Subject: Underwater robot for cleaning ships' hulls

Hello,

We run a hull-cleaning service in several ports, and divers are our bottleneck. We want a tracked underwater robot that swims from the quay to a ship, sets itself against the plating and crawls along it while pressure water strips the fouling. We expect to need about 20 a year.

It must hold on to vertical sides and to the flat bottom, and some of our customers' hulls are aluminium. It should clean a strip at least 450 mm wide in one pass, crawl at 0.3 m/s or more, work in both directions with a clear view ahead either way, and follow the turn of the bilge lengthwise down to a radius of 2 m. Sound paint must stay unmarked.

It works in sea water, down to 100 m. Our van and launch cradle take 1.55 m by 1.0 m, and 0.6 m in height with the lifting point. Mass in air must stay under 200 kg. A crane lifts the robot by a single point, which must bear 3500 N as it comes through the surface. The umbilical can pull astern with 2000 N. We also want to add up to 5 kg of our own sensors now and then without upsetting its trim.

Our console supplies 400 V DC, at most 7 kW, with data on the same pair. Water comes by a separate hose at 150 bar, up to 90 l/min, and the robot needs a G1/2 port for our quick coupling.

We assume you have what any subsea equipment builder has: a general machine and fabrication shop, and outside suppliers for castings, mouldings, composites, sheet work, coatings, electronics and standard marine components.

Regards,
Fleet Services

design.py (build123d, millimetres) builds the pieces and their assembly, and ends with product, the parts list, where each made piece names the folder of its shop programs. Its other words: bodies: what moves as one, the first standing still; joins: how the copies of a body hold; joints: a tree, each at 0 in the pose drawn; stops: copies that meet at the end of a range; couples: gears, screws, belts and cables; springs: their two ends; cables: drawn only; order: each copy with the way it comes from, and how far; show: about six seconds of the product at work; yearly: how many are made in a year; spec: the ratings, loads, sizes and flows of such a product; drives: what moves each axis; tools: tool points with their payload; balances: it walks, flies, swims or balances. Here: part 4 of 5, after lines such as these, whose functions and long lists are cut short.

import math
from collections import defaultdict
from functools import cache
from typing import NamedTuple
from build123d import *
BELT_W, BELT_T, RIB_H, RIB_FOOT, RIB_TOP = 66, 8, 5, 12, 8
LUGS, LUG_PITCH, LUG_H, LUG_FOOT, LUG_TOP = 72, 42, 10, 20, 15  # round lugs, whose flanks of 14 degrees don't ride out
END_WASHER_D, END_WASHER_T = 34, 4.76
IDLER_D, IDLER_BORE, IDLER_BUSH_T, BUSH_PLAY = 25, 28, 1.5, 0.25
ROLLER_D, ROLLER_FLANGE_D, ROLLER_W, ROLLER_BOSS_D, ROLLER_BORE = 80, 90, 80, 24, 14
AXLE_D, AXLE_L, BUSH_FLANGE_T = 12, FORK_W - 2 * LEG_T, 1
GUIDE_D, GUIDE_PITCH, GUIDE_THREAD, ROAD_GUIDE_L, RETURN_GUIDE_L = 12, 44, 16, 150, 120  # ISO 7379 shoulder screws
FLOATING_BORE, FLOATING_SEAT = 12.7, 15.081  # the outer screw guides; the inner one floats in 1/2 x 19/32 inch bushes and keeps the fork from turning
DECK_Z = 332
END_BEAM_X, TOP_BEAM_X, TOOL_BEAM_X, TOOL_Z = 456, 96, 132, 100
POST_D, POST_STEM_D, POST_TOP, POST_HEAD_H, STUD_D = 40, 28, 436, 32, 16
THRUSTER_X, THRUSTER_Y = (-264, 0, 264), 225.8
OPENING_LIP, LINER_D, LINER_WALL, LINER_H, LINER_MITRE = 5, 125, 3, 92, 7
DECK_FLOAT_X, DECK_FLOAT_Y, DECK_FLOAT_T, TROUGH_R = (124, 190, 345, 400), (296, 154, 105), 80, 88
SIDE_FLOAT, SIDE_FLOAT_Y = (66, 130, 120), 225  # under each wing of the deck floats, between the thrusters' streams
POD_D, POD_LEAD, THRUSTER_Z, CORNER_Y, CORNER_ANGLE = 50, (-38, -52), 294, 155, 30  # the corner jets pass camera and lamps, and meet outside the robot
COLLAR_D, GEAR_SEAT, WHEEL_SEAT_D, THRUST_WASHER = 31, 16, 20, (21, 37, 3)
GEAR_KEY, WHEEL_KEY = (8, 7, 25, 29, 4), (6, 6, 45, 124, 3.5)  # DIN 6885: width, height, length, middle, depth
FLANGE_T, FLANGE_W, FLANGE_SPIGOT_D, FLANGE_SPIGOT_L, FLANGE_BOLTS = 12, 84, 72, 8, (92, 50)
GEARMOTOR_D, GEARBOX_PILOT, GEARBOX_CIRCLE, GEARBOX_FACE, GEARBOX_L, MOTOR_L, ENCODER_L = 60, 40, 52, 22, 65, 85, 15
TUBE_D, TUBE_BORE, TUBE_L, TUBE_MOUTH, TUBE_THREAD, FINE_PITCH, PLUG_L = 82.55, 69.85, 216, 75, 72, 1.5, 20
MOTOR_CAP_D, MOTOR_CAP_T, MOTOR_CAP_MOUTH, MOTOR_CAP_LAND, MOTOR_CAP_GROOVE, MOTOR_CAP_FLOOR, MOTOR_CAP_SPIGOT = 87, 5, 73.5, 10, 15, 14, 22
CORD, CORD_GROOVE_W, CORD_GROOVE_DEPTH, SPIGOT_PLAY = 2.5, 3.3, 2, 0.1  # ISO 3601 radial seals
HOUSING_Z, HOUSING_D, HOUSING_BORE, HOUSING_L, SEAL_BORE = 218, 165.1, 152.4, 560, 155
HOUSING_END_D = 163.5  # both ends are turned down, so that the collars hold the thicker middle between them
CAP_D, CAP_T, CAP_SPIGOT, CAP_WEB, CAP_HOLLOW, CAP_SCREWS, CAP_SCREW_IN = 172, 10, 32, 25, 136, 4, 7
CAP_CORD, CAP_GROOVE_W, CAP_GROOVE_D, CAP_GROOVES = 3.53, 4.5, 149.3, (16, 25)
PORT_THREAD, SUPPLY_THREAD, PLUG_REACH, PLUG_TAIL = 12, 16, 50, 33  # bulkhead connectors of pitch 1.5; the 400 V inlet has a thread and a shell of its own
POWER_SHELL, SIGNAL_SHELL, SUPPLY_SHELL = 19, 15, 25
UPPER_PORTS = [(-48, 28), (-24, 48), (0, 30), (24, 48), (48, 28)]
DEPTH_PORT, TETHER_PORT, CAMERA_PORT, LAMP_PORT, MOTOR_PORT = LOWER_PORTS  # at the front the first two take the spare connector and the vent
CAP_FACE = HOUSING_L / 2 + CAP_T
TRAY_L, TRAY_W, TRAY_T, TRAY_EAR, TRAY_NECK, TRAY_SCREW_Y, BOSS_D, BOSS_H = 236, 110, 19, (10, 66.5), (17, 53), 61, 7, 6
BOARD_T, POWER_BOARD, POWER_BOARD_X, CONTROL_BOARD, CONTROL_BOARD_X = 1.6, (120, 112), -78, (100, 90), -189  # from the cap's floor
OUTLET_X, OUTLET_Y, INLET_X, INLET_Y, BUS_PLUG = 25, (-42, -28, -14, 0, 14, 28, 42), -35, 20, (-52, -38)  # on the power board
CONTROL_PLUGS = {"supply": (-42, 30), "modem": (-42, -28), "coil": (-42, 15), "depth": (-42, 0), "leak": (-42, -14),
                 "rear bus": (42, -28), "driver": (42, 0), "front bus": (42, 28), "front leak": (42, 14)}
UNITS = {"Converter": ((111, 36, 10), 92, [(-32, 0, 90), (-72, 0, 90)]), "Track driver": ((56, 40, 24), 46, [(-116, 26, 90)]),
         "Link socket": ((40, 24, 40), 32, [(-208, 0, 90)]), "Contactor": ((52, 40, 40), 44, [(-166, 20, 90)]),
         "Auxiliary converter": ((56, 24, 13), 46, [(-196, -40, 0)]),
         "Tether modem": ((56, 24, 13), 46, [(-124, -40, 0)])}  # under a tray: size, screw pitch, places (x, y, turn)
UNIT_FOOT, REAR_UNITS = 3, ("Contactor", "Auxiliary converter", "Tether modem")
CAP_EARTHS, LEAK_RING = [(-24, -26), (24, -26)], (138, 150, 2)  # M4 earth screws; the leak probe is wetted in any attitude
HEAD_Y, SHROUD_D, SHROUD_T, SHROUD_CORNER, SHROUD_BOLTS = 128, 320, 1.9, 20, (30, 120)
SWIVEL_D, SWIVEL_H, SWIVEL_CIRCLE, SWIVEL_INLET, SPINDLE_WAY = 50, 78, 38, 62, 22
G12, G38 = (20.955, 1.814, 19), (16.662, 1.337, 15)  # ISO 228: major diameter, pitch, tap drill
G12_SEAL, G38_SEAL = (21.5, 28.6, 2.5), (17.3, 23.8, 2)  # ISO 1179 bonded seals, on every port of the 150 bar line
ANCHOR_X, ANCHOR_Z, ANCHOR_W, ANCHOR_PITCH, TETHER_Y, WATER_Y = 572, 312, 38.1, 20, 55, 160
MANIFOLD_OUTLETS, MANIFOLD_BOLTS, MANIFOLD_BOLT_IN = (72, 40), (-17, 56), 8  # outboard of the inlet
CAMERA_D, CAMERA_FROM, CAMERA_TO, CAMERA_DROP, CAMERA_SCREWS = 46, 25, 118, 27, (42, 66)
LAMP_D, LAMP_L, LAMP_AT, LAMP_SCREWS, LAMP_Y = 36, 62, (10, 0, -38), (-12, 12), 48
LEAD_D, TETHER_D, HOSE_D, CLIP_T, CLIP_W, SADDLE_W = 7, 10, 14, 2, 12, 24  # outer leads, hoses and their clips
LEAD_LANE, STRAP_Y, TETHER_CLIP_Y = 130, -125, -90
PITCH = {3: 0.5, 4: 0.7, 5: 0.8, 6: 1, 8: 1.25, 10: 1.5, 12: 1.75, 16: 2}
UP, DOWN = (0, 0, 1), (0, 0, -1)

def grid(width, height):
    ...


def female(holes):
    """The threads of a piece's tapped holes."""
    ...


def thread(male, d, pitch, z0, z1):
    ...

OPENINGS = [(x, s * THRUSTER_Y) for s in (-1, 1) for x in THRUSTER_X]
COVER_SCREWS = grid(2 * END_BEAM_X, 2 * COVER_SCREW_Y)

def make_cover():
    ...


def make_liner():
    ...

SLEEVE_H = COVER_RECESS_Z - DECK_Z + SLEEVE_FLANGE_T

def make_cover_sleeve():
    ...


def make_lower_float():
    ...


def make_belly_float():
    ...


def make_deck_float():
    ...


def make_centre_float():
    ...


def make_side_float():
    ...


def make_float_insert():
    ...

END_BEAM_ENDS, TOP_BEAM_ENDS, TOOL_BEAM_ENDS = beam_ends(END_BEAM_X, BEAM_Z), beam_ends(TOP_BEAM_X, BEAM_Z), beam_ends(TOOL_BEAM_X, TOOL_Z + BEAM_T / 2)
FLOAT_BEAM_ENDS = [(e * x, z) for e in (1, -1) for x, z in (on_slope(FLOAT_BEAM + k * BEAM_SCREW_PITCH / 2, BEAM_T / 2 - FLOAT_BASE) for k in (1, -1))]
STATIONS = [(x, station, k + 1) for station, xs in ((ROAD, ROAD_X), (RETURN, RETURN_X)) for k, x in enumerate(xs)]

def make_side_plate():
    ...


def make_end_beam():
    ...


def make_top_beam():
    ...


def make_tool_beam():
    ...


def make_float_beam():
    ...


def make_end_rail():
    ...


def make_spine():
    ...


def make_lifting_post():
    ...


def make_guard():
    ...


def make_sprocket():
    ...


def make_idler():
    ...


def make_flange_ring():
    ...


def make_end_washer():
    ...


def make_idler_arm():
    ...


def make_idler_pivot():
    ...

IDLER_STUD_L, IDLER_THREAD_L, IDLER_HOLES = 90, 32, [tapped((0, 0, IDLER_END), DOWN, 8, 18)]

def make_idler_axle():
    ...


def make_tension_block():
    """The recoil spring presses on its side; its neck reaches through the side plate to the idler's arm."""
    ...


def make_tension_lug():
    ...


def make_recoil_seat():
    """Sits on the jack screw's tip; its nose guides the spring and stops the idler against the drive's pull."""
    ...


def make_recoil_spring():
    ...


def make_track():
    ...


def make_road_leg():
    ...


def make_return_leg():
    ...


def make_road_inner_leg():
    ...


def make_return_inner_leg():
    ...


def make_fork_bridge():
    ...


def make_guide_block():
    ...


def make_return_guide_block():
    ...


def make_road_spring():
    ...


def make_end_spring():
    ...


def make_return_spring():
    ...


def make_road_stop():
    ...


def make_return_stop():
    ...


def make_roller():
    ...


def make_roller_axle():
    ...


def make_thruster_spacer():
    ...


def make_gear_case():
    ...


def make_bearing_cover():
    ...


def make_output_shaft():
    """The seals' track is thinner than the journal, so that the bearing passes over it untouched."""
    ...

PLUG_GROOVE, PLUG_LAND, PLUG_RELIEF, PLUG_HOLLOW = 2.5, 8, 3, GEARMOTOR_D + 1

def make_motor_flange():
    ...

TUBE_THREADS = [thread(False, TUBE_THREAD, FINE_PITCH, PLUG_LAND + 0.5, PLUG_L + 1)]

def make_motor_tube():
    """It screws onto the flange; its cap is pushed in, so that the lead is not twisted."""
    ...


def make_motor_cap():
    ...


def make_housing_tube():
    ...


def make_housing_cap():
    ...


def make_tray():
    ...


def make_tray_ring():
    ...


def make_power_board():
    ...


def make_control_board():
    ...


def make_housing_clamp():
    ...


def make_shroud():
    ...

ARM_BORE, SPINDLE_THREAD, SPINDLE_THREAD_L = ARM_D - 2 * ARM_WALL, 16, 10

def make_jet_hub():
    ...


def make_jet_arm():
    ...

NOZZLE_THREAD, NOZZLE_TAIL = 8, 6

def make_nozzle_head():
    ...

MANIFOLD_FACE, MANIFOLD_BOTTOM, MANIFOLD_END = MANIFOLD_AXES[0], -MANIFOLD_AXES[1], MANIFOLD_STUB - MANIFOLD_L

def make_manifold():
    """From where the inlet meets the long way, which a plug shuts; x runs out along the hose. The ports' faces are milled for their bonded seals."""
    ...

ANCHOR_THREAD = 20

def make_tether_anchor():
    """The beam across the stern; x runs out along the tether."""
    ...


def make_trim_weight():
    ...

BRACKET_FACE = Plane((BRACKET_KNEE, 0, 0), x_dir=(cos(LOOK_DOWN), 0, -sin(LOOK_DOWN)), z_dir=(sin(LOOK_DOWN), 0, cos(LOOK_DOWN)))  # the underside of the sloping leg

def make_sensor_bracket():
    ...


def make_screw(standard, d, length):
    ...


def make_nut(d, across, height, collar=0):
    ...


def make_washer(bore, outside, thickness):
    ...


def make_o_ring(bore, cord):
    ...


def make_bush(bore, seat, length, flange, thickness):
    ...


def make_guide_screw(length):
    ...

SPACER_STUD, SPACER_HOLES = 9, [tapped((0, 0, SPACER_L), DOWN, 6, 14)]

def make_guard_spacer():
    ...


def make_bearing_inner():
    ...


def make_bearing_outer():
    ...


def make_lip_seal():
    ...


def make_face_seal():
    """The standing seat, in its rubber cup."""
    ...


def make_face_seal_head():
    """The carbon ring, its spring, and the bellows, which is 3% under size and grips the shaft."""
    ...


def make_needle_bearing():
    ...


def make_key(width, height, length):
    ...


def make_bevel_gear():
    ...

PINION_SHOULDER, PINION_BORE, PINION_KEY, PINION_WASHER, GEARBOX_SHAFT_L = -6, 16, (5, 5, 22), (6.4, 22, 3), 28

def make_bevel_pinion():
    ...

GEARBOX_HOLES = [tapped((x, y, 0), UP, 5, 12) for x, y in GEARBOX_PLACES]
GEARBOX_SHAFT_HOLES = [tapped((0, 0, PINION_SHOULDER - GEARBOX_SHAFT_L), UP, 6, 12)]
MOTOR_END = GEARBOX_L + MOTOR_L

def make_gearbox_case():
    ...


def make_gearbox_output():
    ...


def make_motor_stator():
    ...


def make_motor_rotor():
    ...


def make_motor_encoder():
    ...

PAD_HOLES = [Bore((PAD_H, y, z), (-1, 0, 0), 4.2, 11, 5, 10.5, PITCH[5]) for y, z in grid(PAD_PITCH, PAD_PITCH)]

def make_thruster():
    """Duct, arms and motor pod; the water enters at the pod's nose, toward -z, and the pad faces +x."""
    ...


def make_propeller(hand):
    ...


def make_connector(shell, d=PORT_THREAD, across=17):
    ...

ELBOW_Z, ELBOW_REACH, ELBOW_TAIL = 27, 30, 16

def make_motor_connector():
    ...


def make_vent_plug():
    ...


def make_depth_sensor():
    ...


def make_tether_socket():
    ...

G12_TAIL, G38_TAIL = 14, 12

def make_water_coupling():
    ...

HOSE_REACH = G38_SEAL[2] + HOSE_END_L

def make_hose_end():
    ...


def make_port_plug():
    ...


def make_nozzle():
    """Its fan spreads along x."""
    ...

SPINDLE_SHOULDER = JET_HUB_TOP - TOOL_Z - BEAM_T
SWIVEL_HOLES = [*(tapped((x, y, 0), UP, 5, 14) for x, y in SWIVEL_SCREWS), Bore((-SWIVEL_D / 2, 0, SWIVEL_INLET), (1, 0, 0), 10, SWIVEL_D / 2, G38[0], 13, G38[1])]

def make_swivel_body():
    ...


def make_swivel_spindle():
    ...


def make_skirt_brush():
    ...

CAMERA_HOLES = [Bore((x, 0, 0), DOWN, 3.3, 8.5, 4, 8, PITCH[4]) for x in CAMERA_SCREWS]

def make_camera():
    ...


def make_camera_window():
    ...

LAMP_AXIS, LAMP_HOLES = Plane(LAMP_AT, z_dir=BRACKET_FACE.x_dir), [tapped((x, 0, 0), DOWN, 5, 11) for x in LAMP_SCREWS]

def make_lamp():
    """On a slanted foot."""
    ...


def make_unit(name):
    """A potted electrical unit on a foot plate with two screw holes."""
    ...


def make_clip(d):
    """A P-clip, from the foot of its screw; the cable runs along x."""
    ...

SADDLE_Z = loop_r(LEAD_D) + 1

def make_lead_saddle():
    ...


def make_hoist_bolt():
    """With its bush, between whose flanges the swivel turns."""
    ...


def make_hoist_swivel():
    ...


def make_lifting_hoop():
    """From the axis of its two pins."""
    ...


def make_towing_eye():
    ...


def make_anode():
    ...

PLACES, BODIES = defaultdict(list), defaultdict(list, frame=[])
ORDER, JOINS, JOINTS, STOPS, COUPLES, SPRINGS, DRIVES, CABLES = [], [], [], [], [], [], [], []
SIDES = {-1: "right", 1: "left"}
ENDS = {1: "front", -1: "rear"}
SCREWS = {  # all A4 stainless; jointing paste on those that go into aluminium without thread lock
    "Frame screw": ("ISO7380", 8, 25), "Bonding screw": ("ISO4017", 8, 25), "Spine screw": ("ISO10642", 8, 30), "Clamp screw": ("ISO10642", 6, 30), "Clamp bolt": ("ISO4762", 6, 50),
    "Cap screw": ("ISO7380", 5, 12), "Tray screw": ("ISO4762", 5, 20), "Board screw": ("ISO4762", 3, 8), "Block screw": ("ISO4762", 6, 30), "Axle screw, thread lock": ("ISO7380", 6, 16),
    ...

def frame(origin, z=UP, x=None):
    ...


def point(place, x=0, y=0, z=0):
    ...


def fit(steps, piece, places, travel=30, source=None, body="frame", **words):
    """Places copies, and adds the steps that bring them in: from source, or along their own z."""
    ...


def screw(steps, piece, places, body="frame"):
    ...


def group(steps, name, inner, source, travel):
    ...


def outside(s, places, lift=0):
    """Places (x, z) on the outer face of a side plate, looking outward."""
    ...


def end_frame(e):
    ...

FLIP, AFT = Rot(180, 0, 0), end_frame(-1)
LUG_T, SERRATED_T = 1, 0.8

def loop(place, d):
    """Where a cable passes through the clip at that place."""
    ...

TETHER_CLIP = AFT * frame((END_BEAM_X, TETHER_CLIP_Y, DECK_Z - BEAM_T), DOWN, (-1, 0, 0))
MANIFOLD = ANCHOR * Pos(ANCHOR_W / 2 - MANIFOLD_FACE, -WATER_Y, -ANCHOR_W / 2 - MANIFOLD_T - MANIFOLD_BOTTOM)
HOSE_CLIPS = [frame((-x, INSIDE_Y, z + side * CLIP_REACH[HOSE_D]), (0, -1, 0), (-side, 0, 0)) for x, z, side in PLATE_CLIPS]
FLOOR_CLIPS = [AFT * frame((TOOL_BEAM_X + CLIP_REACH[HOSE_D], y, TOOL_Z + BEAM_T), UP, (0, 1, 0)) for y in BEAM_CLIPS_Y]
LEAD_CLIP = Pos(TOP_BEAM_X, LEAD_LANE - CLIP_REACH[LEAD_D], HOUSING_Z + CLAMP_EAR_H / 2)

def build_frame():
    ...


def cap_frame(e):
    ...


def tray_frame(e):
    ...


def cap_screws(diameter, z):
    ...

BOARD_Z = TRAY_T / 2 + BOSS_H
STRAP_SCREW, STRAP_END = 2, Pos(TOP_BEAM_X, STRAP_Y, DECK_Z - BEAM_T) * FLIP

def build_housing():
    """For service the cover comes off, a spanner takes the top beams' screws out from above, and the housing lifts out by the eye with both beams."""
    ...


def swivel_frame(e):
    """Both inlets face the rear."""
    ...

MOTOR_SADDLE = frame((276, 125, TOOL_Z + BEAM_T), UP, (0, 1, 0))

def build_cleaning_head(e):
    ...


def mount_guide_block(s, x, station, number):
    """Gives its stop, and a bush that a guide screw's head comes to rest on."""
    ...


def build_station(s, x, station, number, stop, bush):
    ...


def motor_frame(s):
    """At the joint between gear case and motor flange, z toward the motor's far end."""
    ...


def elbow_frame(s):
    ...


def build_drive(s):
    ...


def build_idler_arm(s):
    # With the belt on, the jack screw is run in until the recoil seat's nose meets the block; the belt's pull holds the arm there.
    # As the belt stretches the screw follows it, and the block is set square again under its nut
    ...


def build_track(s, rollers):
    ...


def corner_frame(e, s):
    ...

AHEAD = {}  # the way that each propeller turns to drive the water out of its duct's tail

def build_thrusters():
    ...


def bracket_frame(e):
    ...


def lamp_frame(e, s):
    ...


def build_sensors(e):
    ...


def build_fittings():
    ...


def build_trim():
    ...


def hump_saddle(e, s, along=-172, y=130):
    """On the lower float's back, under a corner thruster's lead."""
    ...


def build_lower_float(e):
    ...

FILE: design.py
def build_cover():
    steps = []
    foam, = fit(steps, "Cover", [Pos()])
    liners = fit(steps, "Liner", [frame((x, y, DECK_Z), UP, (0, y, 0)) for x, y in OPENINGS], LINER_H + 15, DOWN)
    sleeves = fit(steps, "Cover sleeve", [Pos(x, y, DECK_Z) for x, y in COVER_SCREWS], 110)
    floats = [copy for piece in ("Deck float", "Centre float") for copy in fit(steps, piece, [end_frame(e) * Pos(0, 0, DECK_Z) for e in ENDS], 20, DOWN)]
    JOINS.extend([copy, foam, "glue"] for copy in liners + sleeves + floats)  # thickened epoxy, which fills the draft
    for e, deck in zip(ENDS, floats):
        wings = [Pos(e * sum(DECK_FLOAT_X[:2]) / 2, s * SIDE_FLOAT_Y, DECK_Z - DECK_FLOAT_T) for s in SIDES]
        JOINS.extend([copy, deck, "glue"] for copy in fit(steps, "Side float", wings, 20, DOWN))
    group(ORDER, "cover", steps, UP, 300)
    screw(ORDER, "Cover screw", [Pos(x, y, DECK_Z + SLEEVE_H) for x, y in COVER_SCREWS])


def build_robot():
    build_frame()
    guides = {s: [mount_guide_block(s, *station) for station in STATIONS] for s in SIDES}
    for s in SIDES:
        build_idler_arm(s)
    build_fittings()
    build_trim()
    for s in SIDES:
        build_drive(s)
    build_housing()
    for e in ENDS:
        build_cleaning_head(e)
    rollers = {}
    for s in SIDES:
        screw(ORDER, "Frame screw", outside(s, TOOL_BEAM_ENDS))
        rollers[s] = [build_station(s, *station, *guide) for station, guide in zip(STATIONS, guides[s])]
    build_thrusters()
    for e in ENDS:
        build_sensors(e)
        build_lower_float(e)
    for s in SIDES:
        screw(ORDER, "Frame screw", outside(s, FLOAT_BEAM_ENDS))
        build_track(s, rollers[s])
    build_cover()


# ================================================================ cables and hoses
def cable(d, corners, place=Pos(), finish="black rubber"):
    """Lays a cable along straight runs through the corners, and rounds each corner."""
    p = [Vector(point(place, *c)) for c in corners]
    runs = [b - a for a, b in zip(p, p[1:])]
    lean = [0, *(math.tan(math.radians(a.get_angle(b) / 2)) for a, b in zip(runs, runs[1:])), 0]
    through = [(p[0], runs[0])]
    for k in range(1, len(p) - 1):
        radius = min(5 * d, *(runs[j].length / (lean[j] + lean[j + 1]) for j in (k - 1, k)))
        for run, sign in ((runs[k - 1], -1), (runs[k], 1)):
            at = p[k] + run.normalized() * (sign * radius * lean[k])
            if (at - through[-1][0]).length > d and (at - p[-1]).length > d:
                through.append((at, run))
    through.append((p[-1], runs[-1]))
    CABLES.append({"d": d, "finish": finish, "through": [["frame", [round(v, 2) for v in at], [round(v, 4) for v in run.normalized()]] for at, run in through]})


def lay_outer_cables():
    """Thrusters 2 x 1.5 mm2 and a CAN pair; motors 3 x 1.5 mm2 and the encoder's cores; tether 3 x 2.5 mm2."""
    def plug(port, x):
        return [(x, port[0], HOUSING_Z + port[1]), (CAP_FACE + PLUG_REACH, port[0], HOUSING_Z + port[1])]

    lead_y, lead_z = THRUSTER_Y + POD_LEAD[0], THRUSTER_Z + POD_LEAD[1]
    for e in ENDS:
        here = end_frame(e)
        for s, port in ((-1, UPPER_PORTS[0]), (1, UPPER_PORTS[4])):
            x = THRUSTER_X[2]
            cable(LEAD_D, [(x, s * lead_y, lead_z), (x, s * 102, lead_z), (366, s * 102, lead_z), *plug(port, 366)], here)
        _, y, z = loop(LEAD_CLIP, LEAD_D)
        cable(LEAD_D, [(0, lead_y, lead_z), (0, y, z), (170, y, z), (240, 102, 230), (325, 96, 230), (382, 62, 230), *plug(UPPER_PORTS[3], 382)], here)
        for s, port, x in ((1, UPPER_PORTS[2], 372), (-1, UPPER_PORTS[1], 378)):
            (px, py, pz), (sx, _, sz) = point(corner_frame(1, s), POD_LEAD[0], 0, POD_LEAD[1]), point(hump_saddle(1, s), 0, 0, SADDLE_Z)
            cable(LEAD_D, [(px, py, pz), (sx, py, sz), (sx, s * 85, sz), (x, s * 42, 212), *plug(port, x)], here)
        face = bracket_frame(1) * Location(BRACKET_FACE)
        cable(6, [point(face, CAMERA_FROM - 10, 0, -CAMERA_DROP), point(face, CAMERA_FROM - 45, 0, -CAMERA_DROP), (412, 0, 298), *plug(CAMERA_PORT, 412)], here)
        for s in SIDES:
            lamp, port = lamp_frame(1, s) * Location(LAMP_AXIS), (LAMP_PORT[0] + 2.5 * s, LAMP_PORT[1])
            cable(5, [point(lamp, 0, 0, -LAMP_L / 2 - 10), point(lamp, 0, 0, -LAMP_L / 2 - 45), (421, s * LAMP_Y, 225), *plug(port, 421)], here)
        elbow, (x, _, z) = elbow_frame(1), point(MOTOR_SADDLE, 0, 0, SADDLE_Z)
        cable(LEAD_D, [point(elbow, ELBOW_REACH, 0, ELBOW_Z), point(elbow, ELBOW_REACH + 22, 0, ELBOW_Z), (x, 176, z), (x, 80, z), (320, 92, 140), (368, 104, 190), *plug(MOTOR_PORT, 368)], here)
        lug = cap_frame(1) * cap_screws(HOUSING_END_D, -CAP_T - CAP_SCREW_IN)[STRAP_SCREW]
        cable(4, [point(lug, 0, 0, LUG_T + 2.75), point(lug, 0, 0, 24), (215, -84, 190), (TOP_BEAM_X, STRAP_Y, 230), point(STRAP_END, 0, 0, LUG_T + 2.75)], here, "green plastic")
    _, y, z = loop(AFT * TETHER_CLIP, TETHER_D)
    cable(TETHER_D, [(ANCHOR_X - ANCHOR_W / 2 - 4, -TETHER_Y, ANCHOR_Z), (530, -TETHER_Y, ANCHOR_Z), (495, y, z), (412, y, z), (412, y, 254), *plug(TETHER_PORT, 400)], AFT, "yellow rubber")
    short, long = (point(MANIFOLD, 0, -y, MANIFOLD_BOTTOM - HOSE_REACH) for y in MANIFOLD_OUTLETS)
    inlets = {e: point(swivel_frame(e), -SWIVEL_D / 2 - HOSE_REACH, 0, SWIVEL_INLET) for e in ENDS}
    (_, y, upper), (_, _, lower), (x, _, floor) = loop(HOSE_CLIPS[0], HOSE_D), loop(HOSE_CLIPS[1], HOSE_D), loop(FLOOR_CLIPS[0], HOSE_D)
    cable(HOSE_D, [short, (*short[:2], upper + 10), (-465, y, upper), (-358, y, upper), (-290, *inlets[-1][1:]), inlets[-1]])
    cable(HOSE_D, [long, (*long[:2], lower + 25), (-455, y, lower), (-285, y, lower), (-245, 104, lower), (x, 104, floor), (x, -HEAD_Y, floor), (-70, -HEAD_Y, floor), (15, *inlets[1][1:]), inlets[1]])

def lay_inner_leads(e):
    """In a tray's own frame. The converters' outputs (6 mm2) and the earth wires are single cores; the other leads are sheathed, with all their cores, 1.5 mm2 for 10 A."""
    def lead(d, corners, colour):
        cable(d, corners, tray_frame(e), colour + " plastic")

    def tail(port, x):
        return [(CAP_WEB - PLUG_TAIL, *port), (x, *port)]

    def onto(x, y, z):
        return [(x, y, z), (x, y, BOARD_Z + BOARD_T)]

    def round_edge(x, s):
        """Past the tray, from below."""
        return [(x, s * 69, -24), (x, s * 69, 22)]

    def unit_at(name, k=0):
        (_, _, height), _, places = UNITS[name]
        return *places[k][:2], -TRAY_T / 2 - height

    outlet, inlet, probe, floor = POWER_BOARD_X + OUTLET_X, POWER_BOARD_X + INLET_X, CAP_WEB - CAP_T - CAP_SPIGOT - LEAK_RING[2], -LUG_T - 4
    driver, link, relay, aux, modem = map(unit_at, ("Track driver", "Link socket", *REAR_UNITS))
    link_face, bus, rear = link[0] + 12, (POWER_BOARD_X + BUS_PLUG[0], BUS_PLUG[1]), e < 0
    for port, y in zip(UPPER_PORTS, OUTLET_Y[1:]):
        lead(6, [*tail(port, -16), *onto(outlet, y, 56)], "grey")
    lead(4, [*tail(LAMP_PORT, -24), (-40, 0, -68), (outlet, -42, -56), *round_edge(outlet, -1), *onto(outlet, OUTLET_Y[0], 54)], "grey")
    lead(6, [(driver[0], 20, driver[2]), (driver[0], 20, -62), (-108, 52, -48), *round_edge(-102, 1), (-100, OUTLET_Y[6], 43), *onto(outlet, OUTLET_Y[6], 43)], "red")
    lead(LEAD_D, tail(MOTOR_PORT, driver[0] + 20), "orange")
    for k, (x, _, z) in enumerate(unit_at("Converter", k) for k in range(2)):
        lead(5, [(relay[0] + 20 if rear else link_face, 12, -46 + 7 * k), (x, 12, -46 + 7 * k), (x, 12, z)], "orange")
        for s, colour in ((1, "red"), (-1, "black")):
            lead(4.8, [(x, s * 35, z), (x, s * 35, -54), *round_edge(x, s), (x, s * (30 + 12 * k), 62 - 6 * k), *onto(inlet - 3 + 6 * k, s * INLET_Y, 62 - 6 * k)], colour)
    lead(3, [(floor, *CAP_EARTHS[0]), (-60, *CAP_EARTHS[0]), (-110, -16, -26), (link_face, -16, -26)], "green")
    if not rear:
        lead(4, tail(CAMERA_PORT, -40) + [(-80, -8, -32), (link_face, -8, -32)], "blue")
        lead(4, tail(DEPTH_PORT, -130) + [(-170, -16, -40), (link_face, -16, -40)], "blue")
        lead(2, [(probe, 0, -72), (link[0], 0, -72), link], "blue")
        lead(2.5, [(link[0] + 8, -20, -38), (link[0] + 8, -50, -44), *round_edge(link[0], -1), (link[0], -44, 44), *onto(*bus, 44)], "blue")
        return
    plugs = {name: (CONTROL_BOARD_X - y, x) for name, (x, y) in CONTROL_PLUGS.items()}

    def from_control(name):
        x, y = plugs[name]
        return [*reversed(onto(x, y, 46)), *reversed(round_edge(x, math.copysign(1, y)))]

    lead(8, [*tail(TETHER_PORT, -60), (-112, 0, -44), (relay[0] + 20, 0, -44)], "orange")
    lead(3, [*tail((TETHER_PORT[0] + 4, TETHER_PORT[1]), -22), (-22, *CAP_EARTHS[1]), (floor, *CAP_EARTHS[1])], "green")
    lead(6, [(relay[0] - 20, 8, -36), (link_face, 8, -36)], "orange")
    for x, unit_x in ((-150, modem[0] - 16), (-180, aux[0] + 8)):
        lead(4, [(x, -6, -40), (x, -36, -40), (unit_x, -36, aux[2])], "orange")
    lead(4, [*tail(CAMERA_PORT, -30), (-80, -16, -35), (modem[0] + 14, -36, -38), (modem[0] + 14, -36, modem[2])], "blue")
    lead(4, [(link_face, -12, -33), (-140, -20, -33), (modem[0], -36, -40), (modem[0], -36, modem[2])], "blue")
    for name, target in (("supply", (aux[0] - 14, -46, aux[2])), ("modem", (modem[0] - 8, -48, modem[2]))):
        lead(2.5, [*from_control(name), (plugs[name][0], -58, -42), (*target[:2], -44), target], "blue")
    lead(2, [*from_control("coil"), (plugs["coil"][0], -36, -62), (relay[0], 10, -62), (relay[0], 10, relay[2])], "blue")
    lead(2, [*from_control("depth"), (-160, -58, -32), (-120, *DEPTH_PORT), tail(DEPTH_PORT, 0)[0]], "blue")
    lead(2, [*reversed(onto(*plugs["leak"], 50)), (-140, 0, 72), (probe, 0, 72)], "blue")
    lead(2.5, [*reversed(onto(*plugs["rear bus"], 40)), *onto(*bus, 40)], "blue")
    lead(2, [*from_control("driver"), (-160, 58, -26), (driver[0] - 34, 51, -20), (driver[0] - 20, 51, -20)], "blue")
    lead(2.5, [*from_control("front bus"), (link[0] + 8, 45, -38), (link[0] + 8, 20, -38)], "blue")
    lead(2, [*from_control("front leak"), (link[0] + 8, 45, -26), (link[0] + 8, 20, -26)], "blue")


def lay_service_loops():
    """The link lead draws out to the tube's mouth with either tray; each motor's lead draws out with its cap."""
    x, z = CAP_FACE - CAP_WEB + UNITS["Link socket"][2][0][0] - 12, -TRAY_T / 2 - 20
    turns = (grid(120, 120) * 3)[:10]
    cable(10, [(-x, 0, z), (-15, 0, z), (-15, 60, z), *((30 * k / 11 - 15, y, h) for k, (y, h) in enumerate(turns, 1)), (15, -60, z), (15, 0, z), (x, 0, z)], Pos(0, 0, HOUSING_Z), "orange plastic")
    first, tail = GEARBOX_FACE + MOTOR_END + 5, FLANGE_T + TUBE_L + MOTOR_CAP_T - ELBOW_TAIL
    corners = [(0, -25), (27, -25), *grid(54, 54), (27, 0), (0, 0)]
    last = first + ENCODER_L
    for s in SIDES:
        cable(6, [*((x, y, first + (last - first) * min(k / 6, 1)) for k, (x, y) in enumerate(corners)), (0, 0, tail)], motor_frame(s), "orange plastic")


build_robot()
lay_outer_cables()
lay_inner_leads(1)
lay_inner_leads(-1)
lay_service_loops()

ALU, SHEET, STEEL, ACETAL = "aluminium 6061-T6", "aluminium 5052-H32", "stainless steel 316", "acetal (POM)"
DARK, WHEEL, GREY, BRIGHT = "#26282c aluminium", "#414143 aluminium", "#66686a aluminium", "stainless steel"
RUBBER, PLASTIC = ("rubber NBR", "black rubber"), ("PA6-GF30", "black plastic")
GEARMOTOR = "planetary gearbox 45:1 with brushless motor 48 V 400 W, 1.27 N m at 3000 rpm, and encoder"
THRUSTER = "ducted thruster 48 V 480 W, 12 kgf, brushless motor with built-in CAN driver and Hall encoder"
FACE_SEAL = "rubber bellows mechanical face seal for a 24 mm shaft, carbon on ceramic, 16 bar"
SWIVEL = "high pressure rotary union G3/8, 300 bar, 1000 rpm, sealed, on ball bearings, with a viscous brake of 3 N m at 900 rpm"
CAMERA = "subsea camera 1080p, 12 V 4 W"
HOIST = "swivel hoist ring M16, forged duplex stainless steel, 400 kg in any direction, proof tested to 800 kg"


def made(folder, material, finish, **words):
    return {"folder": folder, "material": material, "finish": finish, **words}


def bought(name, material=STEEL, finish=BRIGHT, **words):
    return {"bought": name, "material": material, "finish": finish, **words}


def connector(d, kind, grams):
    return bought(f"keyed wet-mate bulkhead connector with plug and face seal, M{d}x{FINE_PITCH}, {kind}", STEEL, "black rubber", grams=grams, threads=[thread(True, d, FINE_PITCH, 0, -PLUG_TAIL)])


if __name__ == "__main__":
    assembly = Compound(children=[
        *[place * make_cover() for place in PLACES["Cover"]],  # Cover
        *[place * make_liner() for place in PLACES["Liner"]],  # Liner
        *[place * make_cover_sleeve() for place in PLACES["Cover sleeve"]],  # Cover sleeve
        *[place * make_lower_float() for place in PLACES["Lower float"]],  # Lower float
        *[place * make_belly_float() for place in PLACES["Belly float"]],  # Belly float
        *[place * make_deck_float() for place in PLACES["Deck float"]],  # Deck float
        *[place * make_centre_float() for place in PLACES["Centre float"]],  # Centre float
        *[place * make_side_float() for place in PLACES["Side float"]],  # Side float
        *[place * make_float_insert() for place in PLACES["Float insert"]],  # Float insert
        *[place * make_side_plate() for place in PLACES["Side plate"]],  # Side plate
        *[place * make_end_beam() for place in PLACES["End beam"]],  # End beam
        *[place * make_top_beam() for place in PLACES["Top beam"]],  # Top beam
        *[place * make_tool_beam() for place in PLACES["Tool beam"]],  # Tool beam
        *[place * make_float_beam() for place in PLACES["Float beam"]],  # Float beam
        *[place * make_end_rail() for place in PLACES["End rail"]],  # End rail
        *[place * make_spine() for place in PLACES["Spine"]],  # Spine
        *[place * make_lifting_post() for place in PLACES["Lifting post"]],  # Lifting post
        *[place * make_hoist_bolt() for place in PLACES["Hoist bolt"]],  # Hoist bolt
        *[place * make_hoist_swivel() for place in PLACES["Hoist swivel"]],  # Hoist swivel
        *[place * make_lifting_hoop() for place in PLACES["Lifting hoop"]],  # Lifting hoop
        *[place * make_guard() for place in PLACES["Guard"]],  # Guard
        *[place * make_sprocket() for place in PLACES["Sprocket"]],  # Sprocket
        *[place * make_idler() for place in PLACES["Idler"]],  # Idler
        *[place * make_flange_ring() for place in PLACES["Flange ring"]],  # Flange ring
        *[place * make_end_washer() for place in PLACES["End washer"]],  # End washer
        *[place * make_idler_arm() for place in PLACES["Idler arm"]],  # Idler arm
        *[place * make_idler_pivot() for place in PLACES["Idler pivot"]],  # Idler pivot
        *[place * make_idler_axle() for place in PLACES["Idler axle"]],  # Idler axle
        *[place * make_tension_block() for place in PLACES["Tension block"]],  # Tension block
        *[place * make_tension_lug() for place in PLACES["Tension lug"]],  # Tension lug
        *[place * make_recoil_seat() for place in PLACES["Recoil seat"]],  # Recoil seat
        *[place * make_recoil_spring() for place in PLACES["Recoil spring"]],  # Recoil spring
        *[place * make_road_leg() for place in PLACES["Road leg"]],  # Road leg
        *[place * make_return_leg() for place in PLACES["Return leg"]],  # Return leg
        *[place * make_road_inner_leg() for place in PLACES["Road inner leg"]],  # Road inner leg
        *[place * make_return_inner_leg() for place in PLACES["Return inner leg"]],  # Return inner leg
        *[place * make_fork_bridge() for place in PLACES["Fork bridge"]],  # Fork bridge
        *[place * make_guide_block() for place in PLACES["Guide block"]],  # Guide block
        *[place * make_return_guide_block() for place in PLACES["Return guide block"]],  # Return guide block
        *[place * make_road_spring() for place in PLACES["Road spring"]],  # Road spring
        *[place * make_end_spring() for place in PLACES["End spring"]],  # End spring
        *[place * make_return_spring() for place in PLACES["Return spring"]],  # Return spring
        *[place * make_road_stop() for place in PLACES["Road stop"]],  # Road stop
        *[place * make_return_stop() for place in PLACES["Return stop"]],  # Return stop
        *[place * make_roller() for place in PLACES["Roller"]],  # Roller
        *[place * make_roller_axle() for place in PLACES["Roller axle"]],  # Roller axle
        *[place * make_thruster_spacer() for place in PLACES["Thruster spacer"]],  # Thruster spacer
        *[place * make_gear_case() for place in PLACES["Gear case"]],  # Gear case
        *[place * make_bearing_cover() for place in PLACES["Bearing cover"]],  # Bearing cover
        *[place * make_output_shaft() for place in PLACES["Output shaft"]],  # Output shaft
        *[place * make_motor_flange() for place in PLACES["Motor flange"]],  # Motor flange
        *[place * make_motor_tube() for place in PLACES["Motor tube"]],  # Motor tube
        *[place * make_motor_cap() for place in PLACES["Motor cap"]],  # Motor cap
        *[place * make_housing_tube() for place in PLACES["Housing tube"]],  # Housing tube
        *[place * make_housing_cap() for place in PLACES["Housing cap"]],  # Housing cap
        *[place * make_tray() for place in PLACES["Tray"]],  # Tray
        *[place * make_tray_ring() for place in PLACES["Tray ring"]],  # Tray ring
        *[place * make_power_board() for place in PLACES["Power board"]],  # Power board
        *[place * make_control_board() for place in PLACES["Control board"]],  # Control board
        *[place * make_housing_clamp() for place in PLACES["Housing clamp"]],  # Housing clamp
        *[place * make_shroud() for place in PLACES["Shroud"]],  # Shroud
        *[place * make_jet_hub() for place in PLACES["Jet hub"]],  # Jet hub
        *[place * make_jet_arm() for place in PLACES["Jet arm"]],  # Jet arm
        *[place * make_nozzle_head() for place in PLACES["Nozzle head"]],  # Nozzle head
        *[place * make_manifold() for place in PLACES["Manifold"]],  # Manifold
        *[place * make_tether_anchor() for place in PLACES["Tether anchor"]],  # Tether anchor
        *[place * make_trim_weight() for place in PLACES["Trim weight"]],  # Trim weight
        *[place * make_sensor_bracket() for place in PLACES["Sensor bracket"]],  # Sensor bracket
        *[place * make_track() for place in PLACES["Track"]],  # Track
        *[place * make_bush(AXLE_D, ROLLER_BORE, 15, 20, BUSH_FLANGE_T) for place in PLACES["Roller bush"]],  # Roller bush
        *[place * make_bush(GUIDE_D + 0.1, ROLLER_BORE, 15, 20, BUSH_FLANGE_T) for place in PLACES["Guide bush"]],  # Guide bush
        *[place * make_bush(FLOATING_BORE, FLOATING_SEAT, 15, 20, BUSH_FLANGE_T) for place in PLACES["Floating bush"]],  # Floating bush
        *[place * make_bush(IDLER_D, IDLER_BORE, 21, END_WASHER_D + 1, IDLER_BUSH_T) for place in PLACES["Idler bush"]],  # Idler bush
        *[place * make_guide_screw(ROAD_GUIDE_L) for place in PLACES["Guide screw"]],  # Guide screw
        *[place * make_guide_screw(RETURN_GUIDE_L) for place in PLACES["Return guide screw"]],  # Return guide screw
        *[place * make_guard_spacer() for place in PLACES["Guard spacer"]],  # Guard spacer
        *[place * make_bearing_inner() for place in PLACES["Bearing inner ring"]],  # Bearing inner ring
        *[place * make_bearing_outer() for place in PLACES["Bearing outer ring"]],  # Bearing outer ring
        *[place * make_lip_seal() for place in PLACES["Lip seal"]],  # Lip seal
        *[place * make_face_seal() for place in PLACES["Face seal"]],  # Face seal
        *[place * make_face_seal_head() for place in PLACES["Face seal head"]],  # Face seal head
        *[place * make_needle_bearing() for place in PLACES["Needle bearing"]],  # Needle bearing
        *[place * make_key(*GEAR_KEY[:3]) for place in PLACES["Gear key"]],  # Gear key
        *[place * make_key(*WHEEL_KEY[:3]) for place in PLACES["Wheel key"]],  # Wheel key
        *[place * make_bevel_gear() for place in PLACES["Bevel gear"]],  # Bevel gear
        *[place * make_bevel_pinion() for place in PLACES["Bevel pinion"]],  # Bevel pinion
        *[place * make_washer(4.3, 8, LUG_T) for place in PLACES["Earth lug"]],  # Earth lug
        *[place * make_washer(5.3, 10, LUG_T) for place in PLACES["Bonding lug"]],  # Bonding lug
        *[place * make_gearbox_case() for place in PLACES["Gearbox case"]],  # Gearbox case
        *[place * make_gearbox_output() for place in PLACES["Gearbox output"]],  # Gearbox output
        *[place * make_motor_stator() for place in PLACES["Motor stator"]],  # Motor stator
        *[place * make_motor_rotor() for place in PLACES["Motor rotor"]],  # Motor rotor
        *[place * make_motor_encoder() for place in PLACES["Motor encoder"]],  # Motor encoder
        *[place * make_o_ring(92, CORD) for place in PLACES["Case O-ring"]],  # Case O-ring
        *[place * make_o_ring(68, CORD) for place in PLACES["Flange O-ring"]],  # Flange O-ring
        *[place * make_o_ring(71, CORD) for place in PLACES["Tube O-ring"]],  # Tube O-ring
        *[place * make_o_ring(149, CAP_CORD) for place in PLACES["Housing O-ring"]],  # Housing O-ring
        *[place * make_thruster() for place in PLACES["Thruster"]],  # Thruster
        *[place * make_propeller(1) for place in PLACES["Right hand propeller"]],  # Right hand propeller
        *[place * make_propeller(-1) for place in PLACES["Left hand propeller"]],  # Left hand propeller
        *[place * make_connector(POWER_SHELL) for place in PLACES["Connector"]],  # Connector
        *[place * make_connector(POWER_SHELL) for place in PLACES["Drive connector"]],  # Drive connector
        *[place * make_connector(SIGNAL_SHELL) for place in PLACES["Signal connector"]],  # Signal connector
        *[place * make_connector(SUPPLY_SHELL, SUPPLY_THREAD, 22) for place in PLACES["Supply connector"]],  # Supply connector
        *[place * make_motor_connector() for place in PLACES["Motor connector"]],  # Motor connector
        *[place * make_vent_plug() for place in PLACES["Vent plug"]],  # Vent plug
        *[place * make_depth_sensor() for place in PLACES["Depth sensor"]],  # Depth sensor
        *[place * make_tether_socket() for place in PLACES["Tether socket"]],  # Tether socket
        *[place * make_water_coupling() for place in PLACES["Water coupling"]],  # Water coupling
        *[place * make_hose_end() for place in PLACES["Hose end"]],  # Hose end
        *[place * make_port_plug() for place in PLACES["Port plug"]],  # Port plug
        *[place * make_washer(*G12_SEAL) for place in PLACES["Inlet seal"]],  # Inlet seal
        *[place * make_washer(*G38_SEAL) for place in PLACES["Port seal"]],  # Port seal
        *[place * make_nozzle() for place in PLACES["Nozzle"]],  # Nozzle
        *[place * make_swivel_body() for place in PLACES["Swivel body"]],  # Swivel body
        *[place * make_swivel_spindle() for place in PLACES["Swivel spindle"]],  # Swivel spindle
        *[place * make_skirt_brush() for place in PLACES["Skirt brush"]],  # Skirt brush
        *[place * make_camera() for place in PLACES["Camera"]],  # Camera
        *[place * make_camera_window() for place in PLACES["Camera window"]],  # Camera window
        *[place * make_lamp() for place in PLACES["Lamp"]],  # Lamp
        *[place * make_unit("Converter") for place in PLACES["Converter"]],  # Converter
        *[place * make_unit("Track driver") for place in PLACES["Track driver"]],  # Track driver
        *[place * make_unit("Link socket") for place in PLACES["Link socket"]],  # Link socket
        *[place * make_unit("Contactor") for place in PLACES["Contactor"]],  # Contactor
        *[place * make_unit("Auxiliary converter") for place in PLACES["Auxiliary converter"]],  # Auxiliary converter
        *[place * make_unit("Tether modem") for place in PLACES["Tether modem"]],  # Tether modem
        *[place * make_washer(*LEAK_RING) for place in PLACES["Leak probe"]],  # Leak probe
        *[place * make_anode() for place in PLACES["Anode"]],  # Anode
        *[place * make_towing_eye() for place in PLACES["Towing eye"]],  # Towing eye
        *[place * make_nut(STUD_D, 24, 14.8, 4.8) for place in PLACES["Stud nut"]],  # Stud nut
        *[place * make_washer(17, 30, 3) for place in PLACES["Stud washer"]],  # Stud washer
        *[place * make_nut(6, 10, 5.2, 1.8) for place in PLACES["Clamp nut"]],  # Clamp nut
        *[place * make_nut(10, 16, 8.4) for place in PLACES["Guide nut"]],  # Guide nut
        *[place * make_washer(8.7, 14, 1) for place in PLACES["Plug seal"]],  # Plug seal
        *[place * make_clip(LEAD_D) for place in PLACES["Cable clip"]],  # Cable clip
        *[place * make_clip(TETHER_D) for place in PLACES["Tether clip"]],  # Tether clip
        *[place * make_clip(HOSE_D) for place in PLACES["Hose clip"]],  # Hose clip
        *[place * make_lead_saddle() for place in PLACES["Lead saddle"]],  # Lead saddle
        *[place * make_nut(10, 16, 8.4) for place in PLACES["Jack nut"]],  # Jack nut
        *[place * make_nut(PORT_THREAD, 18, 6) for place in PLACES["Connector nut"]],  # Connector nut
        *[place * make_washer(*THRUST_WASHER) for place in PLACES["Thrust washer"]],  # Thrust washer
        *[place * make_washer(*PINION_WASHER) for place in PLACES["Pinion washer"]],  # Pinion washer
        *[place * make_washer(8.4, 15, SERRATED_T) for place in PLACES["Serrated washer"]],  # Serrated washer
        *[place * make_washer(6.4, 18, 1.6) for place in PLACES["Axle washer"]],  # Axle washer
        *[place * make_screw(*SCREWS["Frame screw"]) for place in PLACES["Frame screw"]],  # Frame screw
        *[place * make_screw(*SCREWS["Bonding screw"]) for place in PLACES["Bonding screw"]],  # Bonding screw
        *[place * make_screw(*SCREWS["Spine screw"]) for place in PLACES["Spine screw"]],  # Spine screw
        *[place * make_screw(*SCREWS["Clamp screw"]) for place in PLACES["Clamp screw"]],  # Clamp screw
        *[place * make_screw(*SCREWS["Clamp bolt"]) for place in PLACES["Clamp bolt"]],  # Clamp bolt
        *[place * make_screw(*SCREWS["Cap screw"]) for place in PLACES["Cap screw"]],  # Cap screw
        *[place * make_screw(*SCREWS["Tray screw"]) for place in PLACES["Tray screw"]],  # Tray screw
        *[place * make_screw(*SCREWS["Board screw"]) for place in PLACES["Board screw"]],  # Board screw
        *[place * make_screw(*SCREWS["Block screw"]) for place in PLACES["Block screw"]],  # Block screw
        *[place * make_screw(*SCREWS["Axle screw, thread lock"]) for place in PLACES["Axle screw, thread lock"]],  # Axle screw, thread lock
        *[place * make_screw(*SCREWS["Mounting screw"]) for place in PLACES["Mounting screw"]],  # Mounting screw
        *[place * make_screw(*SCREWS["Case screw"]) for place in PLACES["Case screw"]],  # Case screw
        *[place * make_screw(*SCREWS["Gearbox screw, thread lock"]) for place in PLACES["Gearbox screw, thread lock"]],  # Gearbox screw, thread lock
        *[place * make_screw(*SCREWS["Pinion screw, thread lock"]) for place in PLACES["Pinion screw, thread lock"]],  # Pinion screw, thread lock
        *[place * make_screw(*SCREWS["Pad screw, thread lock"]) for place in PLACES["Pad screw, thread lock"]],  # Pad screw, thread lock
        *[place * make_screw(*SCREWS["Thruster screw, thread lock"]) for place in PLACES["Thruster screw, thread lock"]],  # Thruster screw, thread lock
        *[place * make_screw(*SCREWS["Ring screw, thread lock"]) for place in PLACES["Ring screw, thread lock"]],  # Ring screw, thread lock
        *[place * make_screw(*SCREWS["End screw, thread lock"]) for place in PLACES["End screw, thread lock"]],  # End screw, thread lock
        *[place * make_screw(*SCREWS["Jack screw"]) for place in PLACES["Jack screw"]],  # Jack screw
        *[place * make_screw(*SCREWS["Sensor screw"]) for place in PLACES["Sensor screw"]],  # Sensor screw
        *[place * make_screw(*SCREWS["Trim screw"]) for place in PLACES["Trim screw"]],  # Trim screw
        *[place * make_screw(*SCREWS["Long trim screw"]) for place in PLACES["Long trim screw"]],  # Long trim screw
        *[place * make_screw(*SCREWS["Cover screw"]) for place in PLACES["Cover screw"]],  # Cover screw
        *[place * make_screw(*SCREWS["Oil plug"]) for place in PLACES["Oil plug"]],  # Oil plug
        *[place * make_screw(*SCREWS["Earth screw"]) for place in PLACES["Earth screw"]],  # Earth screw
    ])

SPINNING = {**AHEAD, **{f"{end} jet rotor": 1 for end in ENDS.values()}}


def working(left, right, turns):
    """Both tracks at these angles, while the thrusters press and the jets spin."""
    return {"left track": left, "right track": right, **{name: 360 * turns * sense for name, sense in SPINNING.items()}}


product = {
    "name": "Tracked hull cleaning ROV (underwater robot)",
    "yearly": 20,
    "pieces": {
        "Cover": made("cover", "foam", "orange plastic"),
        "Liner": made("liner", "PVC", "black plastic"),
        "Cover sleeve": made("cover_sleeve", ALU, "aluminium"),
        "Lower float": made("lower_float", "foam", "orange paint"),  # the floats' coat is sprayed polyurethane
        "Belly float": made("belly_float", "foam", "black paint"),
        "Deck float": made("deck_float", "foam", "black paint"),
        "Centre float": made("centre_float", "foam", "black paint"),
        "Side float": made("side_float", "foam", "black paint"),
        "Float insert": made("float_insert", ALU, "aluminium"),
        "Side plate": made("side_plate", ALU, DARK),
        "End beam": made("end_beam", ALU, DARK),
        "Top beam": made("top_beam", ALU, DARK),
        "Tool beam": made("tool_beam", ALU, DARK),
        "Float beam": made("float_beam", ALU, DARK),
        "End rail": made("end_rail", ALU, GREY),
        "Spine": made("spine", STEEL, BRIGHT),
        "Lifting post": made("lifting_post", STEEL, BRIGHT),
        "Guard": made("guard", "HDPE", "white plastic"),
        "Sprocket": made("sprocket", ALU, WHEEL),
        "Idler": made("idler", ALU, WHEEL),
        "Flange ring": made("flange_ring", SHEET, GREY),
        "End washer": made("end_washer", SHEET, WHEEL),
        "Idler arm": made("idler_arm", ALU, DARK),
        "Idler pivot": made("idler_pivot", STEEL, BRIGHT),
        "Idler axle": made("idler_axle", STEEL, BRIGHT, threads=[thread(True, STUD_D, PITCH[STUD_D], -IDLER_STUD_L, IDLER_THREAD_L - IDLER_STUD_L)]),
        "Tension block": made("tension_block", ALU, DARK),
        "Tension lug": made("tension_lug", ALU, DARK),
        "Recoil seat": made("recoil_seat", ALU, DARK),
        "Recoil spring": made("recoil_spring", "stainless steel 304", BRIGHT),
        "Road leg": made("road_leg", STEEL, BRIGHT),
        "Return leg": made("return_leg", STEEL, BRIGHT),
        "Road inner leg": made("road_inner_leg", STEEL, BRIGHT),
        "Return inner leg": made("return_inner_leg", STEEL, BRIGHT),
        "Fork bridge": made("fork_bridge", STEEL, BRIGHT),
        "Guide block": made("guide_block", ALU, DARK),
        "Return guide block": made("return_guide_block", ALU, DARK),
        "Road spring": made("road_spring", "stainless steel 304", BRIGHT),
        "End spring": made("end_spring", "stainless steel 304", BRIGHT),
        "Return spring": made("return_spring", "stainless steel 304", BRIGHT),
        "Road stop": made("road_stop", ACETAL, "black plastic"),
        "Return stop": made("return_stop", ACETAL, "black plastic"),
        "Roller": made("roller", ACETAL, "#4a4a4c plastic"),
        "Roller axle": made("roller_axle", STEEL, BRIGHT),
        "Thruster spacer": made("thruster_spacer", ALU, DARK),
        "Gear case": made("gear_case", ALU, DARK),
        "Bearing cover": made("bearing_cover", ALU, DARK),
        "Output shaft": made("output_shaft", STEEL, BRIGHT),
        "Motor flange": made("motor_flange", ALU, DARK, threads=[thread(True, TUBE_THREAD, FINE_PITCH, FLANGE_T + PLUG_LAND + PLUG_RELIEF, FLANGE_T + PLUG_L)]),
        "Motor tube": made("motor_tube", ALU, DARK, threads=TUBE_THREADS),
        "Motor cap": made("motor_cap", ALU, DARK),
        "Housing tube": made("housing_tube", ALU, DARK),
        "Housing cap": made("housing_cap", ALU, DARK),
        "Tray": made("tray", ALU, "aluminium"),
        "Tray ring": made("tray_ring", ACETAL, "black plastic"),
        "Power board": made("power_board", "FR4", "green plastic"),
        "Control board": made("control_board", "FR4", "green plastic"),
        "Housing clamp": made("housing_clamp", ACETAL, "black plastic"),
        "Shroud": made("shroud", SHEET, DARK),
        "Jet hub": made("jet_hub", STEEL, BRIGHT),
        "Jet arm": made("jet_arm", STEEL, BRIGHT),
        "Nozzle head": made("nozzle_head", STEEL, BRIGHT),
        "Manifold": made("manifold", STEEL, BRIGHT),
        "Tether anchor": made("tether_anchor", ALU, DARK),
        "Trim weight": made("trim_weight", STEEL, BRIGHT),
        "Sensor bracket": made("sensor_bracket", SHEET, DARK),
        "Track": bought(f"endless corded rubber track {BELT_W} wide, {LUGS} lugs at {LUG_PITCH} mm pitch", "rubber CR", "#262628 rubber"),
        "Roller bush": bought("flanged polymer bush 12x14x15, water lubricated", ACETAL, "grey plastic"),
        "Idler bush": bought("flanged polymer bush 25x28x21, water lubricated", ACETAL, "grey plastic"),
        "Guide bush": bought("flanged polymer bush 12x14x15, water lubricated, sliding fit", ACETAL, "grey plastic"),
        "Floating bush": bought("flanged polymer bush 1/2 x 19/32 inch, 15 long, water lubricated", ACETAL, "grey plastic"),
        **{name: bought(f"ISO 7379 shoulder screw 12x{length} M10 A4", threads=[thread(True, 10, PITCH[10], -length, -length - GUIDE_THREAD)])
           for name, length in (("Guide screw", ROAD_GUIDE_L), ("Return guide screw", RETURN_GUIDE_L))},
        "Guard spacer": bought("hexagon spacer M6x95, male and female, anodised", ALU, DARK, threads=[thread(True, 6, PITCH[6], 0, -SPACER_STUD), *female(SPACER_HOLES)]),
        "Bearing inner ring": bought("BEARING 6205", "bearing steel 100Cr6"),
        "Bearing outer ring": bought("BEARING 6205", "bearing steel 100Cr6"),
        "Lip seal": bought("radial shaft seal 24x32x7 NBR, pressure type, 10 bar", *RUBBER),
        "Face seal": bought(FACE_SEAL, *RUBBER, grams=22),
        "Face seal head": bought(FACE_SEAL, *RUBBER, grams=45),
        "Needle bearing": bought("drawn cup needle bearing HK 3012, 30x37x12", "bearing steel 100Cr6", grams=23),
        "Gear key": bought("DIN 6885 A key 8x7x25", "steel C45"),
        "Wheel key": bought("DIN 6885 A key 6x6x45 A4"),
        "Bevel gear": bought("stock bevel gear, module 2.5, 36 teeth, hardened, bore 25 keyed", "case-hardening steel 16MnCr5", "blackened steel"),
        "Bevel pinion": bought("stock bevel pinion, module 2.5, 18 teeth, hardened, long hub ground to 30, bore 16 keyed", "case-hardening steel 16MnCr5", "blackened steel"),
        "Earth lug": bought("serrated ring lug M4 for earth wire", "brass C260", "brass"),
        "Bonding lug": bought("serrated ring lug M5 A4 for a bonding strap"),
        "Gearbox case": bought(GEARMOTOR, "steel C45", "blackened steel", grams=650, threads=female(GEARBOX_HOLES)),
        "Gearbox output": bought(GEARMOTOR, "steel C45", grams=450, threads=female(GEARBOX_SHAFT_HOLES)),
        "Motor stator": bought(GEARMOTOR, ALU, "aluminium", grams=850),
        "Motor rotor": bought(GEARMOTOR, "steel C45", grams=400),
        "Motor encoder": bought(GEARMOTOR, *PLASTIC, grams=50),
        "Case O-ring": bought("ORING 92x2.5", *RUBBER),
        "Flange O-ring": bought("ORING 68x2.5", *RUBBER),
        "Tube O-ring": bought("ORING 71x2.5", *RUBBER),
        "Housing O-ring": bought("ORING 149x3.53", *RUBBER),
        "Thruster": bought(THRUSTER, *PLASTIC, grams=1350, threads=female(PAD_HOLES)),
        "Right hand propeller": bought(THRUSTER, *PLASTIC, grams=450),
        "Left hand propeller": bought(THRUSTER, *PLASTIC, grams=450),
        "Connector": connector(PORT_THREAD, "4 contacts, key A, 60 V 20 A", 60),
        "Drive connector": connector(PORT_THREAD, "9 contacts, key B, 60 V 20 A", 60),
        "Signal connector": connector(PORT_THREAD, "small shell, 6 contacts, key C, 60 V 5 A", 45),
        "Supply connector": connector(SUPPLY_THREAD, "large shell, 3 contacts, earth first, 600 V 25 A", 110),
        "Motor connector": bought("keyed wet-mate bulkhead connector with elbow plug and face seal, M12x1.5, 9 contacts, key B, 60 V 20 A", STEEL, "black rubber", grams=70, threads=[thread(True, PORT_THREAD, FINE_PITCH, 0, -ELBOW_TAIL)]),

        "Vent plug": bought("vacuum port and relief valve M16x1.5 with face seal", threads=[thread(True, SUPPLY_THREAD, FINE_PITCH, 0, -CAP_WEB)]),
        "Depth sensor": bought("pressure sensor 30 bar, I2C, 3.3 V, M12x1.5 with face seal", threads=[thread(True, PORT_THREAD, FINE_PITCH, 0, -PLUG_TAIL)]),
        "Tether socket": bought("keyed wet-mate tether socket with strength termination, M20x1.5, 600 V 25 A, 10 kN", grams=260, threads=[thread(True, ANCHOR_THREAD, FINE_PITCH, 0, -ANCHOR_W - 4)]),
        "Water coupling": bought("quick coupling nipple G1/2, 300 bar", threads=[thread(True, G12[0], G12[1], 0, -G12_TAIL)]),
        "Hose end": bought("swivel hose end G3/8 for DN8 hose, 300 bar", threads=[thread(True, G38[0], G38[1], 0, -G38_TAIL)]),
        "Port plug": bought("blanking plug G3/8, 300 bar", threads=[thread(True, G38[0], G38[1], 0, -G38_TAIL)]),
        "Inlet seal": bought("bonded seal G1/2, 21.5x28.6x2.5, A4 with an NBR lip, 400 bar"),
        "Port seal": bought("bonded seal G3/8, 17.3x23.8x2, A4 with an NBR lip, 400 bar"),
        "Nozzle": bought("fan jet nozzle M8 with carbide throat, 30 degrees, 12.2 l/min at 150 bar", threads=[thread(True, NOZZLE_THREAD, PITCH[NOZZLE_THREAD], 0, -NOZZLE_TAIL)]),
        "Swivel body": bought(SWIVEL, threads=female(SWIVEL_HOLES)),
        "Swivel spindle": bought(SWIVEL, threads=[thread(True, SPINDLE_THREAD, FINE_PITCH, SPINDLE_SHOULDER, SPINDLE_SHOULDER - SPINDLE_THREAD_L)]),
        "Skirt brush": bought("clip-on strip brush ring 320, PP bristles", "PP", "black plastic"),
        "Camera": bought(CAMERA, ALU, DARK, grams=280, threads=female(CAMERA_HOLES)),
        "Camera window": bought(CAMERA, "glass", "#9fb4c4 plastic", grams=8),
        "Lamp": bought("subsea LED lamp 48 V 50 W", ALU, DARK, grams=130, threads=female(LAMP_HOLES)),
        "Converter": bought("isolated bus converter 400 V to 48 V, 1750 W", ALU, "aluminium", grams=145),
        "Track driver": bought("brushless servo driver 48 V 20 A, CAN, encoder input", ALU, DARK, grams=80),
        "Link socket": bought("keyed hybrid socket with terminals, 600 V 16 A and 12 signal contacts", *PLASTIC, grams=40),
        "Contactor": bought("DC contactor 450 V 30 A with fuse and precharge, coil 12 V", *PLASTIC, grams=140),
        "Auxiliary converter": bought("isolated converter 400 V to 12 V, 60 W, with input fuse", ALU, "aluminium", grams=45),
        "Tether modem": bought("power line modem 12 V with two camera ports and a serial port", *PLASTIC, grams=35),
